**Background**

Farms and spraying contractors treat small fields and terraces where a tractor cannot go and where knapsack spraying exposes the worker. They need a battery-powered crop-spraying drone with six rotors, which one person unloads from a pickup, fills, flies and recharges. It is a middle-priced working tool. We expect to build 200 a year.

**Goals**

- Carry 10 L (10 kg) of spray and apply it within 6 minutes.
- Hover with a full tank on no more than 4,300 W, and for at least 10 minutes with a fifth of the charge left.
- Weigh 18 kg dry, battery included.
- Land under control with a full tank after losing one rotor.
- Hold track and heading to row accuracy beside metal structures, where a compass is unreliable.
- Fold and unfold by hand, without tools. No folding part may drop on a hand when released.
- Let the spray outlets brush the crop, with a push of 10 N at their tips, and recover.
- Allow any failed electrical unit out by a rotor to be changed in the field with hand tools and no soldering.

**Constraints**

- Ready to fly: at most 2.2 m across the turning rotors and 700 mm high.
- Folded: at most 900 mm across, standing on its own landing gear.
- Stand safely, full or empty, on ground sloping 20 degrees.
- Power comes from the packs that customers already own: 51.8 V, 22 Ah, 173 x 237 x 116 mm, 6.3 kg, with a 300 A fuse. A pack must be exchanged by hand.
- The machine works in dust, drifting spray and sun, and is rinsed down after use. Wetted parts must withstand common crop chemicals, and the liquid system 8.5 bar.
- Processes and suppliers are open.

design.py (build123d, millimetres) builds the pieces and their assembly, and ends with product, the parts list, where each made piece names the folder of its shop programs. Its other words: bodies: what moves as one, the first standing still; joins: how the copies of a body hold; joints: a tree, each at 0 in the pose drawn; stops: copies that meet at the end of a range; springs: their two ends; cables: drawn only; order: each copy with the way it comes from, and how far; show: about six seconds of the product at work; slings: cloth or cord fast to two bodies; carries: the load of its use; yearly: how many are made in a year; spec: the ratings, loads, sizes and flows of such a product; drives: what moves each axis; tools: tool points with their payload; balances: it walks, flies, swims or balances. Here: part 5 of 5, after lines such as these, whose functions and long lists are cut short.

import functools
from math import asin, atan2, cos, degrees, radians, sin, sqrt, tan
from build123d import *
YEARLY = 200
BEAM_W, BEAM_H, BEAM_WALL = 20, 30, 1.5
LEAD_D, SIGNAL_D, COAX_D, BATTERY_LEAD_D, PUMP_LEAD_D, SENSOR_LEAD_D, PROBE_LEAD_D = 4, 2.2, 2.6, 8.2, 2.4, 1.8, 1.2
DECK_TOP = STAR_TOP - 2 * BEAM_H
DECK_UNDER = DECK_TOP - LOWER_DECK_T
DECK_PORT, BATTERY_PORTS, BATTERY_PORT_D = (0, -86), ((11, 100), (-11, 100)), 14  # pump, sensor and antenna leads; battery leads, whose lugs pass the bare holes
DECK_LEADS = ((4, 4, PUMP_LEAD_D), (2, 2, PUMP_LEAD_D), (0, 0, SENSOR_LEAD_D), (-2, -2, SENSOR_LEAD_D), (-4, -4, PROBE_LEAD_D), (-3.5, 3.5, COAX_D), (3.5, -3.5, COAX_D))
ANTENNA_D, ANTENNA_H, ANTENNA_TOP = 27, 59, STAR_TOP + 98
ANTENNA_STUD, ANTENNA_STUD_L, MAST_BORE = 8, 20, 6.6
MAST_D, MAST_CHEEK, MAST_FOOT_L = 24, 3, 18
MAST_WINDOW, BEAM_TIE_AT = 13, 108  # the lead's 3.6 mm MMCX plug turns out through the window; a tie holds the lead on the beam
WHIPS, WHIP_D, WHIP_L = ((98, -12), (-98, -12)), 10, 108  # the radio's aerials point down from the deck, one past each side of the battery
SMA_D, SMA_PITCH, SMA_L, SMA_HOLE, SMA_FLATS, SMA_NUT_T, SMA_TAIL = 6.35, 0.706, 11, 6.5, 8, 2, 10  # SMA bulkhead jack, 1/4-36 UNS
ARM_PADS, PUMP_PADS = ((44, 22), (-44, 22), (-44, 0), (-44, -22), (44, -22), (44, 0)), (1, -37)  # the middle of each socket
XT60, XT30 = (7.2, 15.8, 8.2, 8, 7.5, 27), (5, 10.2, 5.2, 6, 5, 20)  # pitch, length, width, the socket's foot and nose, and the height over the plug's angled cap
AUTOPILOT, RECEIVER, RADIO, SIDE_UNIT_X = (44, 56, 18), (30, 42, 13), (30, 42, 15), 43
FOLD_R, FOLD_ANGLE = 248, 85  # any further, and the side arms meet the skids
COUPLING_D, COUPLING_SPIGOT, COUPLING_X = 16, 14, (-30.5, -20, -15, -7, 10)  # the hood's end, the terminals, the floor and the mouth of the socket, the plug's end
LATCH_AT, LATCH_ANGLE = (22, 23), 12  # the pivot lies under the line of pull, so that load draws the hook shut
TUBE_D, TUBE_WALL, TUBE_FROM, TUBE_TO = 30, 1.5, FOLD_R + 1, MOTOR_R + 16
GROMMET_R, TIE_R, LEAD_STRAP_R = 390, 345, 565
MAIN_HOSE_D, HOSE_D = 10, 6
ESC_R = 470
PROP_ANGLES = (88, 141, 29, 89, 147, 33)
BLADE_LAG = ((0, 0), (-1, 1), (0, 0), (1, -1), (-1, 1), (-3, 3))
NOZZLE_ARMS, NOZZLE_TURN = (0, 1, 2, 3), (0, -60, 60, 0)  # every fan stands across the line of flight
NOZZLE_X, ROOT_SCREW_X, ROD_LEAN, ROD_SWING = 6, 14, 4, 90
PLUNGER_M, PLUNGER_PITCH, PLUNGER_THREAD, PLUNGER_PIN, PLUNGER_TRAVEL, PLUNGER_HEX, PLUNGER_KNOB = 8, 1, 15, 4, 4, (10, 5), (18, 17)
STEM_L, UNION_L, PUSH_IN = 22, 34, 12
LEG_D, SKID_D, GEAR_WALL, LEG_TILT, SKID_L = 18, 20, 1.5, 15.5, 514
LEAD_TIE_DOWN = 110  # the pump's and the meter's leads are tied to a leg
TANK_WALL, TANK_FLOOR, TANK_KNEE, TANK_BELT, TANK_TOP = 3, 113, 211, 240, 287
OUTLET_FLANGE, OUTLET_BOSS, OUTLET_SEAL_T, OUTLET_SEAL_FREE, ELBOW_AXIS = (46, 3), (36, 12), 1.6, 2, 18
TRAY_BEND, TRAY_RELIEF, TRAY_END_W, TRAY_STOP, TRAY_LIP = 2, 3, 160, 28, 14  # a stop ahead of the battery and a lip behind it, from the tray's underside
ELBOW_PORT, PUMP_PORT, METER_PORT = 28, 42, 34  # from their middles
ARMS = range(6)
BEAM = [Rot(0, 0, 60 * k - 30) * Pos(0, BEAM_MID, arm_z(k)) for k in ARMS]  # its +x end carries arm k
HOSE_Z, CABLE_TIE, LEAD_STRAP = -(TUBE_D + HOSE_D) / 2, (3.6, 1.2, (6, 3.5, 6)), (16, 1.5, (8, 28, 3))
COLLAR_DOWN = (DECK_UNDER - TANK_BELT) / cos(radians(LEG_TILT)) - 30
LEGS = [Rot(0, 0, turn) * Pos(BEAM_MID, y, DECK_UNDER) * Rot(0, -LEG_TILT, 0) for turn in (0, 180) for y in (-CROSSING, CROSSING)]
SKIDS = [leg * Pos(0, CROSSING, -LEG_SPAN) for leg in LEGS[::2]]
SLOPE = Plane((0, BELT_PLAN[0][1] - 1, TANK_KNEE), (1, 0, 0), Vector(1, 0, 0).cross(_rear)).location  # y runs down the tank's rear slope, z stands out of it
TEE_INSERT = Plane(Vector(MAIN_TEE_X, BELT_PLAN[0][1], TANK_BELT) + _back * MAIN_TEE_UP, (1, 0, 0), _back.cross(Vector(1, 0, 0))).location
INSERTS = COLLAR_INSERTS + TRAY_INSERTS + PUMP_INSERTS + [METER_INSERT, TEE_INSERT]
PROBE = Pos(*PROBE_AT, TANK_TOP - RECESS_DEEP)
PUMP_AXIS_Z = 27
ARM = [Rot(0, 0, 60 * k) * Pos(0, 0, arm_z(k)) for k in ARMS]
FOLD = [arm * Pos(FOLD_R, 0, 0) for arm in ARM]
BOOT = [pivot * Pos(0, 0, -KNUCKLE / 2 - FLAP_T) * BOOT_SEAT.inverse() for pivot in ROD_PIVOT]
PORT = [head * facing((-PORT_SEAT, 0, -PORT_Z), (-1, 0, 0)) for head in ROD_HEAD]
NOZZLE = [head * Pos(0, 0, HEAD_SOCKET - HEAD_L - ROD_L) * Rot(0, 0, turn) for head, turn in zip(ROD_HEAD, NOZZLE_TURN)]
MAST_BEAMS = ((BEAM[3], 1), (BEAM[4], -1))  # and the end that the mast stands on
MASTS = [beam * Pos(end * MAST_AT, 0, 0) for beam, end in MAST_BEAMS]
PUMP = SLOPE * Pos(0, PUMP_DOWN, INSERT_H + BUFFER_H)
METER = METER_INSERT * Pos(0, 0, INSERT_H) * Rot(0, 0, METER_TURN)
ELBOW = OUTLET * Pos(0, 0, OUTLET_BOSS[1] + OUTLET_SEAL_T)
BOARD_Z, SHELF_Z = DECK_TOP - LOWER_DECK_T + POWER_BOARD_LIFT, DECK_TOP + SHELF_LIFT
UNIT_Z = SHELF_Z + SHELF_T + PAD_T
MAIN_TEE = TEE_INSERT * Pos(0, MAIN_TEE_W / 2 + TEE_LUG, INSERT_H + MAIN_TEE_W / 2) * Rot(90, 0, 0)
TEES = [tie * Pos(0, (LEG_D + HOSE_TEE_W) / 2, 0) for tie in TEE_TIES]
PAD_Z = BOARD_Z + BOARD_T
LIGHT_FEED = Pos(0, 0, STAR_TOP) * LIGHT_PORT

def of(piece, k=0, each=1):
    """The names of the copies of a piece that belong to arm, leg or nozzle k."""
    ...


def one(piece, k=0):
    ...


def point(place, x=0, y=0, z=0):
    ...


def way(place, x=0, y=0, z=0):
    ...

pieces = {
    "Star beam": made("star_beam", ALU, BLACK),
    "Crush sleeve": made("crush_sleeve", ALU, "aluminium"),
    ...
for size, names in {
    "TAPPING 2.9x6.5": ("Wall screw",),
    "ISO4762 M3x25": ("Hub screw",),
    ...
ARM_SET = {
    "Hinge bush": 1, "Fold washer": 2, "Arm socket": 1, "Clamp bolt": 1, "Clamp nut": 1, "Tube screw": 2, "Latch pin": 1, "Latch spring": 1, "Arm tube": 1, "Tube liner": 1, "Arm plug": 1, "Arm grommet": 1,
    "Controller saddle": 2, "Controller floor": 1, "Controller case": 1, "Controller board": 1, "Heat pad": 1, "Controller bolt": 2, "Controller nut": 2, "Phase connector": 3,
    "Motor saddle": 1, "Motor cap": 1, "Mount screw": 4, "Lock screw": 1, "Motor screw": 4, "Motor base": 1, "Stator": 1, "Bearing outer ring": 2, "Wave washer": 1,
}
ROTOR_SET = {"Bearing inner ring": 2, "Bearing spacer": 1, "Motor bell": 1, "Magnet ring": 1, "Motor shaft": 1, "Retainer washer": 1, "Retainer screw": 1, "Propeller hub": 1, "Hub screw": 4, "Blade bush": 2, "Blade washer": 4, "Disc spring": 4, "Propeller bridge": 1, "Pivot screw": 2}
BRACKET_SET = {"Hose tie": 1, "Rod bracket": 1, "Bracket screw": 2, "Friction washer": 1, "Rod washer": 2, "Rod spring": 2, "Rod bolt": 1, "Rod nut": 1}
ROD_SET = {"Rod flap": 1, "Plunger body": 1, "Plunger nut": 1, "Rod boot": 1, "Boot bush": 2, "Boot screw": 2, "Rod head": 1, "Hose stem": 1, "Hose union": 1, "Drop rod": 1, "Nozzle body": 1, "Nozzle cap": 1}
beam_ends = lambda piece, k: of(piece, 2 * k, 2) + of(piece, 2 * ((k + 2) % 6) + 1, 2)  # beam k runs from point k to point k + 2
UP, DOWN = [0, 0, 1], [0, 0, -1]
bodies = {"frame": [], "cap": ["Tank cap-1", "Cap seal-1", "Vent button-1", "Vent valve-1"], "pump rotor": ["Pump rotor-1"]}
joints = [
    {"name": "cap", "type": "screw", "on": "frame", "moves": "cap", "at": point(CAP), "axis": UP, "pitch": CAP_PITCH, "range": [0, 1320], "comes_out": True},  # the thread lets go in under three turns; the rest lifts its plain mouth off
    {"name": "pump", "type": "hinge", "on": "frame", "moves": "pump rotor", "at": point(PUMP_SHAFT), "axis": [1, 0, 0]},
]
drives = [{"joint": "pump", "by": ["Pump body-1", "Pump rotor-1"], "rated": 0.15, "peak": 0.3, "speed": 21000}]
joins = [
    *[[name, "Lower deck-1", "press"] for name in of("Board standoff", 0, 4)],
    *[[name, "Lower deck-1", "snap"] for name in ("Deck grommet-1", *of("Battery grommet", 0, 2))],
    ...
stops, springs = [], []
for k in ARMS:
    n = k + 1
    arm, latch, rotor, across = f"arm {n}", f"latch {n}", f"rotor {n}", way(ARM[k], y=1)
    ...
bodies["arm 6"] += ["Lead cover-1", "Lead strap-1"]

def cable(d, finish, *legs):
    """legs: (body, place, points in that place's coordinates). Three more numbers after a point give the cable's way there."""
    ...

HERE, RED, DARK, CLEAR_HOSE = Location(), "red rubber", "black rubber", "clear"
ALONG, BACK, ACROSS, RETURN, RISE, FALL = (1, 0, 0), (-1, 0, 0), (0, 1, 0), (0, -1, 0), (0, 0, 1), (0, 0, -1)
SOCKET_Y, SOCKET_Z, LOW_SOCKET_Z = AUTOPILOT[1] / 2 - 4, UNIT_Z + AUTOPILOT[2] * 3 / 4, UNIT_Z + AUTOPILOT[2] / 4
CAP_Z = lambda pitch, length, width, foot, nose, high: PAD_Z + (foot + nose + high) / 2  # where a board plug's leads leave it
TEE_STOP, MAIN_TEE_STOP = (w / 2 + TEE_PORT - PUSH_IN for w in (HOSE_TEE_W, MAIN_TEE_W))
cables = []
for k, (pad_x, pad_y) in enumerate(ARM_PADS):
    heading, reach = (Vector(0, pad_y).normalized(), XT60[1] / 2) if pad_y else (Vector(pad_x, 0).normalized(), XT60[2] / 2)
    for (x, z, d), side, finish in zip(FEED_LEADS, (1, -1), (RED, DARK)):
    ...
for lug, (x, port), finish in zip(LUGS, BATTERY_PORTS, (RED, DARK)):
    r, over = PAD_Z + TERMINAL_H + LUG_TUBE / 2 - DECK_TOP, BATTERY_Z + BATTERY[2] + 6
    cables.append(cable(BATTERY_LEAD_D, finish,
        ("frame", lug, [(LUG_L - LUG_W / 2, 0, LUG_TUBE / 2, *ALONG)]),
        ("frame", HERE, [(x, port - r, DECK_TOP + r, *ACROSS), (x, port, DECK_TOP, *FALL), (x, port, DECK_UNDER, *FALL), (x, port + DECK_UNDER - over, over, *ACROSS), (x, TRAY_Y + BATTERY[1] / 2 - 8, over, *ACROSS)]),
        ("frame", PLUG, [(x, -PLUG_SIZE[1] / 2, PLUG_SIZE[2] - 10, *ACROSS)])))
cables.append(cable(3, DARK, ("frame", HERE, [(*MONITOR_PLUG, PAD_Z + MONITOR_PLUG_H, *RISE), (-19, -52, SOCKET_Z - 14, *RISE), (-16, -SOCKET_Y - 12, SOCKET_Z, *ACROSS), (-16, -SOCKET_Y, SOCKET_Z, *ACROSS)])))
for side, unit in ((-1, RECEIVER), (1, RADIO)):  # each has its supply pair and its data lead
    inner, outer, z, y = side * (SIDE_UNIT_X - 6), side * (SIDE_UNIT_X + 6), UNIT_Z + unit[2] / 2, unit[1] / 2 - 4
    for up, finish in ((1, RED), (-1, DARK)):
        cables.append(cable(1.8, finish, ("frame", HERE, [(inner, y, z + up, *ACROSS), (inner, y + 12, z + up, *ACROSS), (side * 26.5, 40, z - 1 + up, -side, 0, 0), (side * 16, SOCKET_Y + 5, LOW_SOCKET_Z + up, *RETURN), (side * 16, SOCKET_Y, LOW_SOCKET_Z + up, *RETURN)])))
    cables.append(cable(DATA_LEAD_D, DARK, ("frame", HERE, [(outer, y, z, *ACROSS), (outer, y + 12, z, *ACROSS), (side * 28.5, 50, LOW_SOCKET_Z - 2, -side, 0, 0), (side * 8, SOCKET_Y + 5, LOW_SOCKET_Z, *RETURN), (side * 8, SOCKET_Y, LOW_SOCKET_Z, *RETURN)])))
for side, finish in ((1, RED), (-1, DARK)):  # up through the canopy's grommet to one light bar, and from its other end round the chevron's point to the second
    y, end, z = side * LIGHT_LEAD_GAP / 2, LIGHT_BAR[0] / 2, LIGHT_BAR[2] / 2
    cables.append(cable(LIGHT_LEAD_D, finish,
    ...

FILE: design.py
# The coaxial leads of the positioning antennas lie in the open, along their beams and under the deck; their slim plugs are pushed up through the skin of its grommet
for mast, (beam, end), dive, (u, v, _) in zip(MASTS, MAST_BEAMS, (-36, -10), DECK_LEADS[5:]):
    port, z, lie, under = -SIDE_UNIT_X - 6 * end, UNIT_Z + RECEIVER[2] / 2, BEAM_W / 2 + COAX_D / 2 + 0.2, DECK_UNDER - beam.position.Z
    x, y = DECK_PORT[0] + u, DECK_PORT[1] + v
    cables.append(cable(COAX_D, DARK,
        ("frame", mast, [(0, 0, ANTENNA_TOP - ANTENNA_H - ANTENNA_STUD_L - mast.position.Z, *FALL), (0, 0, BEAM_H / 2 + 17, *FALL), (0, 8, BEAM_H / 2 + 9, *ACROSS), (0, MAST_D / 2 + 1, BEAM_H / 2 + 9, *ACROSS), (-end * 10, 22, 14, -end, -0.3, -1)]),
        ("frame", beam, [(end * (BEAM_TIE_AT + 4), lie, 0, -end, 0, 0), (dive + end * 16, lie, 0, -end, 0, 0), (dive, lie + 1, -16, *FALL), (dive, lie + 1, under, *FALL), (dive, lie - 11, under - 12, *RETURN)]),
        ("frame", HERE, [(x - end * 7, y - 9, DECK_UNDER - 13, end * 7, 9, 0), (x, y, DECK_UNDER - 2, *RISE), (x, y, DECK_TOP + 2, *RISE), (port / 2, y + 16, z - 14), (port, -40, z, *ACROSS), (port, 4 - RECEIVER[1] / 2, z, *ACROSS)])))
for x, y in WHIPS:  # and of the radio's whips
    side, z = x / abs(x), UNIT_Z + RADIO[2] / 2
    port = SIDE_UNIT_X + 6 * side
    cables.append(cable(1.8, DARK, ("frame", HERE, [(x, y, DECK_TOP + SMA_TAIL, *RISE), (side * 80, -40, SHELF_Z - 8), (port + side * 14, -46, z - 3, -side, 0, 0), (port, -32, z, *ACROSS), (port, 4 - RADIO[1] / 2, z, *ACROSS)])))


def down_port(n):
    """Through piercing n of the deck's grommet, and away to the left."""
    x, y = DECK_PORT[0] + DECK_LEADS[n][0], DECK_PORT[1] + DECK_LEADS[n][1]
    return [(x, y + 14, PAD_Z + 12, 0, -1, -0.2), (x, y, DECK_TOP + 2, *FALL), (x, y, DECK_UNDER, *FALL), (x - 18, y, DECK_UNDER - 16, -1, 0, -0.2)]


ROUND_TANK = lambda y, *tied: [("frame", LEGS[3], [(-8, y + 6, -60), (*tied, 8 - LEAD_TIE_DOWN, *FALL), (*tied, -8 - LEAD_TIE_DOWN, *FALL), (-6, y + 16, -COLLAR_DOWN), (-20, y + 10, -COLLAR_DOWN - 65)]), ("frame", HERE, [(-120, -40 - y, TANK_KNEE - 36)])]
FROM_AUTOPILOT = lambda x: [(x, -SOCKET_Y, SOCKET_Z, *RETURN), (x, -SOCKET_Y - 14, SOCKET_Z - 3), (x, -SOCKET_Y - 26, PAD_Z + 26, *FALL)]
for n, (side, finish) in enumerate(((1, RED), (-1, DARK))):
    x, y = PUMP_PADS[0] + side * XT30[0] / 2, PUMP_PADS[1] - XT30[2] / 2
    cables.append(cable(PUMP_LEAD_D, finish, ("frame", HERE, [(x, y, CAP_Z(*XT30), *RETURN), *down_port(n)]), *ROUND_TANK(17.5 - 3 * n, 1.3 - 2.6 * n, 10.3), ("frame", PUMP, [(-70, 56, 10), (-5 - 6 * n, 50, 10), (3 - 6 * n, 15, 8)])))
cables += [
    cable(SENSOR_LEAD_D, DARK, ("frame", HERE, [*FROM_AUTOPILOT(2), *down_port(2)]), *ROUND_TANK(20, -1, 12.5), ("frame", PUMP, [(-70, 60, 12), (2, 54, 12), (8, 15, 8)])),
    cable(SENSOR_LEAD_D, DARK, ("frame", HERE, [*FROM_AUTOPILOT(0), *down_port(3)]), *ROUND_TANK(23, 1, 12.5), ("frame", SLOPE, [(-90, 66, 24), (-30, 30, 62)]), ("frame", METER, [(0, -26, 22, *FALL)])),
    cable(PROBE_LEAD_D, DARK, ("frame", HERE, [*FROM_AUTOPILOT(-2), *down_port(4), (-106, -44, DECK_UNDER - 38)]), ("frame", PROBE, [(-80, 14, 42), (-64, 12, 22), (-18, -20, 18), (-1, -8, 20), (0, 0, 8, *FALL)])),
    cable(MAIN_HOSE_D, CLEAR_HOSE, ("frame", ELBOW, [(ELBOW_PORT - PUSH_IN, 0, ELBOW_AXIS, *ALONG), (ELBOW_PORT, 0, ELBOW_AXIS, *ALONG)]), ("frame", PUMP, [(-36, PUMP_PORT, PUMP_AXIS_Z, *RETURN), (-36, PUMP_PORT - PUSH_IN, PUMP_AXIS_Z, *RETURN)])),
    cable(MAIN_HOSE_D, CLEAR_HOSE, ("frame", PUMP, [(-36, PUSH_IN - PUMP_PORT, PUMP_AXIS_Z, *RETURN), (-36, -PUMP_PORT, PUMP_AXIS_Z, *RETURN)]), ("frame", METER, [(-METER_PORT, -26, 11, *ALONG), (PUSH_IN - METER_PORT, -26, 11, *ALONG)])),
    cable(MAIN_HOSE_D, CLEAR_HOSE, ("frame", METER, [(METER_PORT - PUSH_IN, -26, 11, *ALONG), (METER_PORT, -26, 11, *ALONG)]), ("frame", MAIN_TEE, [(0, 0, -MAIN_TEE_STOP - PUSH_IN, *RISE), (0, 0, -MAIN_TEE_STOP, *RISE)])),
]
for tee, side, arms in zip(TEES, (1, -1), ((0, 1), (3, 2))):
    cables.append(cable(HOSE_D, CLEAR_HOSE, ("frame", MAIN_TEE, [(side * MAIN_TEE_STOP, 0, 0), (side * (MAIN_TEE_STOP + PUSH_IN), 0, 0, side, 0, 0)]), ("frame", HERE, [(side * 140, 180, TANK_BELT + 20), (side * 166, 124, TANK_TOP + 14)]), ("frame", tee, [(0, 0, -30, *RISE), (0, 0, -TEE_STOP, *RISE)])))
    for k, end in zip(arms, (side, -side)):
        cables.append(cable(HOSE_D, CLEAR_HOSE,
            ("frame", tee, [(end * TEE_STOP, 0, 0), (end * (TEE_STOP + PUSH_IN), 0, 0, end, 0, 0)]),
            ("frame", FOLD[k], [(-22, end * 30, -42)]),
            (f"arm {k + 1}", ARM[k], [(FOLD_R + 32, end * 14, -50), (TIE_R, 0, HOSE_Z, *ALONG), (TIE_R + 30, 0, HOSE_Z - 1), (ESC_R, 0, -30)]),
            (f"rod {k + 1}", PORT[k], [(0, 0, 70, *FALL), (0, 0, STEM_L + UNION_L - 2 * PUSH_IN, *FALL)])))


def put(names, source=None, travel=30, **more):
    names = [names] if isinstance(names, str) else names
    return {"put": names, **({"from": source, "travel": travel} if source else {}), **more}


def group(name, steps, source, travel):
    return [{"group": name, "steps": steps}, put("@" + name, source, travel)]


def triangle(a, b, c):
    block = lambda k, beam: group(f"point {k + 1}", [put(one("Point block", k)), put(one("Catch pin", k), way(ARM[k], y=1), 24), put(one("Lead socket", k), way(ARM[k], x=1), 42)], way(BEAM[beam], y=-1), 40)
    sleeved = lambda k: [put(one("Star beam", k)), put(one("Lead guide", k), way(BEAM[k], x=1), 135), put(of("Crush sleeve", k, 2), UP, 32)]
    beam = lambda k: group(f"beam {k + 1}", sleeved(k), way(BEAM[k], y=1), 40)
    screws = lambda k: put(beam_ends("Beam pin", k) + beam_ends("Beam screw", k), way(BEAM[k], y=1), 14)
    grommets = [put(one("Beam grommet", k), way(BEAM[k], y=-1), 8) for k in (a, b, c)]
    return [*sleeved(a), *block(a, a), *block(b, a), screws(a), *beam(b), *block(c, b), screws(b), *beam(c), screws(c), *grommets]


def bolted(bolts, nuts, source, travel):
    return [put(bolts, source, travel), put(nuts, [-v for v in source], 14)]

def arm_steps(k):
    n, out, left, right = k + 1, way(ARM[k], x=1), way(ARM[k], y=1), way(ARM[k], y=-1)
    mine = lambda piece: of(piece, k, {**ARM_SET, **BRACKET_SET, **ROD_SET, **ROTOR_SET}.get(piece, 1))
    bearings = list(zip(mine("Bearing outer ring"), mine("Bearing inner ring")))
    motor = [
        put(mine("Motor base")), put(list(bearings[0]), DOWN, 14), put(mine("Bearing spacer"), UP, 22), put(mine("Wave washer"), UP, 10), put(list(bearings[1]), UP, 10), put(mine("Stator"), UP, 22),
        *group(f"bell {n}", [put(mine("Motor bell")), put(mine("Magnet ring"), DOWN, 20), put(mine("Motor shaft"), UP, 38)], UP, 34),
        put(mine("Retainer washer"), DOWN, 8), put(mine("Retainer screw"), DOWN, 16), put(mine("Motor saddle"), DOWN, 10), put(mine("Motor screw"), DOWN, 30),
    ]
    steps = [
        put(mine("Arm socket")), put(mine("Hinge bush"), left, 16), put(mine("Fold washer")[0], left, 16), put(mine("Fold washer")[1], right, 16), put(mine("Arm tube"), out, 55),
        put(mine("Tube liner"), way(ARM[k], x=-1), 24), put(mine("Tube screw")[0], left, 10), put(mine("Tube screw")[1], right, 10), *bolted(mine("Clamp bolt"), mine("Clamp nut"), left, 30),
        put(mine("Arm plug"), out, 14), put(mine("Controller saddle")[0], UP, 20), put(mine("Controller floor"), UP, 10),
        *group(f"controller {n}", [put(mine("Controller case")), put(mine("Heat pad"), DOWN, 12), put(mine("Controller board"), DOWN, 10)], UP, 10),
        put(mine("Controller saddle")[1], DOWN, 20), *bolted(mine("Controller bolt"), mine("Controller nut"), UP, 66),
        put(mine("Lead plug"), path=[way(ARM[k], x=GROMMET_R - FOLD_R - (COUPLING_X[2] + COUPLING_X[4]) / 2), [0, 0, TUBE_D]]), put(mine("Arm grommet"), UP, 12),
        *group(f"motor {n}", motor, UP, 20), put(mine("Motor cap"), DOWN, 20), put(mine("Lock screw"), DOWN, 12), put(mine("Mount screw"), DOWN, 30), put(mine("Phase connector"), UP, 10),
    ]
    if k in NOZZLE_ARMS:
        inward, down, back = way(BOOT[k], x=-1), way(BOOT[k], z=-1), way(ARM[k], x=-1)
        rod = [put(mine("Rod head")), put(mine("Hose stem"), inward, 8), put(mine("Hose union"), inward, 15), put(mine("Drop rod"), down, 18), put(mine("Nozzle body") + mine("Nozzle cap"), down, 20)]
        root = [put(mine("Rod flap")), put(mine("Rod boot"), DOWN, 10), put(mine("Boot bush"), DOWN, 10), put(mine("Boot screw"), DOWN, 50)]
        axle = [put(mine("Rod bolt")), put(mine("Rod spring")[1], back, 28), put(mine("Rod spring")[0], back, 28), put(mine("Rod washer")[0], back, 28)]
        lock = [put(mine("Plunger body") + mine("Plunger pin")), put(mine("Plunger nut"), out, 16)]
        steps += [
            put(mine("Rod bracket"), DOWN, 10), put(mine("Bracket screw"), DOWN, 24), put(mine("Friction washer"), back, 5), *group(f"rod root {n}", root, DOWN, 20), *group(f"rod axle {n}", axle, out, 28),
            put(mine("Rod washer")[1], back, 12), put(mine("Rod nut"), back, 14), *group(f"rod lock {n}", lock, back, 14), *group(f"nozzle {n}", rod, down, 25), put(mine("Hose tie"), in_place="tied"),
        ]
    if k == 5:
        steps += [put("Lead cover-1", UP, 15), put("Lead strap-1", in_place="tied")]
    pin = [put(mine("Hinge pin")), *[put(spring, right, 42) for spring in reversed(of("Hinge spring", k, 4))], put(mine("Hinge sleeve"), right, 42)]
    return [
        *group(f"whole arm {n}", steps, out, 30), put(mine("Thrust plate"), DOWN, 26), *group(f"hinge {n}", pin, left, 42), put(mine("Hinge nut"), right, 14),
        put(mine("Latch spring"), UP, 10), put(mine("Latch lever"), UP, 20), put(mine("Latch pin"), left, 24),
    ]


def leg_steps(n):
    down, inward = way(LEGS[n], z=-1), way(LEGS[n], x=-1)
    bolts = list(zip(of("Gear bolt", n, 3), of("Gear nut", n, 3)))
    return [
        put(one("Leg", n), down, 40), *bolted(*bolts[0], inward, 37), put(one("Tank collar", n), down, 270),
        *bolted(one("Collar bolt", n), one("Collar nut", n), way(LEGS[n], y=1), 24), put(one("Skid tee", n), down, 32), *bolted(*bolts[1], inward, 37),
    ]


def skid_steps(n):
    return [
        put(one("Skid", n), [0, 1, 0], SKID_L - 150), put(of("Skid plug", n, 2)[0], way(SKIDS[n], y=1), 14), put(of("Skid plug", n, 2)[1], way(SKIDS[n], y=-1), 14),
        *bolted(of("Gear bolt", n, 6)[2::3], of("Gear nut", n, 6)[2::3], way(SKIDS[n], x=-1), 37),
    ]


every = lambda piece, each=1: of(piece, 0, 6 * each)
off_slope = way(SLOPE, z=1)
tank_steps = [
    put("Tank-1"), put("Filler neck-1", UP, 10), *[put(one("Tank insert", n), way(place, z=1), 16) for n, place in enumerate(INSERTS)],
    put("Outlet flange-1", DOWN, 10), put("Outlet seal-1", DOWN, 10), put(["Outlet elbow-1", "Outlet filter-1"], DOWN, 45), put("Probe grommet-1", UP, 10), put("Level probe-1", UP, 155),
    put(of("Pump buffer", 0, 4), off_slope, 14), put(["Pump body-1", "Pump rotor-1"], off_slope, 14), put(of("Pump nut", 0, 4), off_slope, 8),
    put("Flow meter-1", off_slope, 10), put("Meter screw-1", off_slope, 24),
    put("Battery tray-1", UP, 10), put(of("Tray screw", 0, 4), UP, 14), put("Battery pad-1", UP, 30),
]
order = [
    put("Lower deck-1"), put(of("Board standoff", 0, 4), DOWN, 12), put("Board liner-1", UP, 10), put(["Deck grommet-1", *of("Battery grommet", 0, 2)], UP, 10), *bolted(of("Whip socket", 0, 2), of("Whip nut", 0, 2), UP, 14),
    put(of("Leg socket", 0, 4), DOWN, 15), put(of("Leg socket screw", 0, 4), UP, 20),
    *group("lower triangle", triangle(0, 2, 4), UP, 40), put(every("Well wall")[1::2], UP, 40), put(every("Wall screw")[1::2], DOWN, 10),
    *group("upper triangle", triangle(1, 3, 5), UP, 40), put(every("Well wall")[::2], UP, 40),
    *group("top ring", [put("Upper deck-1"), put(every("Rim standoff"), DOWN, 8)], UP, 10), put(every("Wall screw")[::2], UP, 10),
    *bolted(every("Crossing bolt"), of("Crossing nut", 0, 2), UP, 84),
    *group("board", [put("Power board-1"), put([*every("Board socket"), "Pump socket-1", *of("Battery terminal", 0, 2)], UP, 10)], UP, 65), put(of("Board screw", 0, 4), UP, 65),
    put([*every("Board plug"), "Pump plug-1", *of("Battery lug", 0, 2)], UP, 50), put(of("Terminal washer", 0, 2), UP, 50), put(of("Terminal screw", 0, 2), UP, 55),
    put(of("Shelf post", 0, 4), UP, 65), put(of("Shelf screw", 0, 4), DOWN, 10),
    put("Shelf-1", UP, 30), put(of("Shelf screw", 1, 4), UP, 30), put("Avionics pad-1", UP, 30), put(["Flight controller-1", "RTK receiver-1", "Radio-1"], UP, 30),
    *[step for n in range(4) for step in leg_steps(n)], *skid_steps(0), *skid_steps(1),
    *group("tank", tank_steps, [0, -1, 0], 420), put(of("Tank screw", 0, 4), way(LEGS[0], x=1), 45), put(of("Tank screw", 1, 4), way(LEGS[2], x=1), 45),
    *[step for k in ARMS for step in arm_steps(k)],
    put(["Main tee-1", *of("Hose tee", 0, 2)], [0, 1, 0], 20), put("Tee screw-1", way(TEE_INSERT, z=1), 18), put([*of("Tee tie", 0, 2), "Lead tie-1"], in_place="tied"),
    put(["Short mast-1", "Tall mast-1"], UP, 30), *[step for n in (0, 1) for step in bolted(one("Mast bolt", n), one("Mast nut", n), way(MASTS[n], y=1), 38)], put(of("Antenna", 0, 2), UP, 24), put(of("Beam tie", 0, 2), in_place="tied"), put(of("Whip antenna", 0, 2), DOWN, 8),
    put("Canopy gasket-1", UP, 15), *group("lid", [put("Canopy-1"), put("Light grommet-1", way(LIGHT_FEED, z=1), 8), put(of("Light bar", 0, 2), UP, 10), put("Chevron-1", UP, 12)], UP, 25), put(every("Rim washer"), UP, 10), put(every("Rim screw"), UP, 14),
    put("Filler screen-1", UP, 70), *group("tank lid", [put("Tank cap-1"), put("Cap seal-1", DOWN, 25)], UP, 30), put("Cap tether-1", in_place="opened"), put("Tether tie-1", in_place="tied"), *group("vent", [put("Vent button-1"), put("Vent valve-1", DOWN, 10)], UP, 18),
    *[step for k in ARMS for step in group(f"hub {k + 1}", [put(one("Propeller hub", k)), put(of("Blade bush", k, 2), DOWN, 20)], UP, 10)], put(every("Hub screw", 4), UP, 28), put(every("Blade washer", 4)[::2], UP, 15),
    put(every("Blade CCW") + every("Blade CW"), UP, 20), put(every("Blade washer", 4)[1::2], UP, 10), put(every("Disc spring", 4)[::2], UP, 10), put(every("Disc spring", 4)[1::2], UP, 10), put(every("Propeller bridge"), UP, 10), put(every("Pivot screw", 2), UP, 20),
    put("Battery-1", path=[[0, 0, TRAY_LIP], [0, 280, 0]]), put(["Long strap-1", "Short strap-1"], in_place="threaded"), put("Battery plug-1", [0, 1, 0], 20),
]

spin = lambda turns: {**{f"rotor {k + 1}": (-360 if k % 2 else 360) * turns for k in ARMS}, "pump": 360 * turns}
fold = lambda part: {f"fold {k + 1}": FOLD_ANGLE * part for k in ARMS}
release = lambda part: {**{f"latch {k + 1}": LATCH_ANGLE * part for k in ARMS}, **{f"lock {k + 1}": PLUNGER_TRAVEL * part for k in NOZZLE_ARMS}}
inboard = lambda k, m: (60 * k - PROP_ANGLES[k] - 180 * m - BLADE_LAG[k][m]) % 360 - 180  # lays a blade back along its arm
stow = lambda part: {**{f"blade {k + 1}{'ab'[m]}": inboard(k, m) * part for k in ARMS for m in (0, 1)}, **{f"rod {k + 1}": ROD_SWING * part for k in NOZZLE_ARMS}}

product = {
    "name": "Ten-litre star-frame spraying hexacopter",
    "yearly": YEARLY,
    "pieces": pieces,
    "bodies": bodies,
    "joins": joins,
    "joints": joints,
    "stops": stops,
    "springs": springs,
    "slings": [["Cap tether-1", "frame", "cap"]],
    "drives": drives,
    "tools": [{"on": "Tank-1", "at": [0, -20, TANK_KNEE], "payload_kg": 10}],
    "balances": True,
    "cables": cables,
    "order": order,
    "show": [
        {"light": True, "seconds": 0.3},
        {"move": spin(5), "seconds": 2.6, "steady": True},
        {"move": release(1), "seconds": 0.2},
        {"move": stow(1), "seconds": 0.6},
        {"move": fold(1), "seconds": 1.1},
        {"move": fold(0), "seconds": 1.1},
        {"move": stow(0), "seconds": 0.6},
        {"move": release(0), "seconds": 0.2},
    ],
    "carries": [{"on": ["Tank-1"], "newtons": 100}],
    "spec": {
        "grams": 18000,
        "volts": 51.8,
        "watts": 4300,  # in hover with a full tank
        "loads": [{"on": "Motor base-1", "newtons": 118, "way": UP}, {"joint": "fold 1", "newton_metres": 80}, {"in": "Drop rod-1", "bar": 8.5}],
        "flows": [{"of": "water", "bar": 3, "in": point(PORT[k], z=STEM_L + UNION_L - PUSH_IN - 2), "out": point(NOZZLE[k], z=-63), "bore": 2} for k in NOZZLE_ARMS],
    },
}
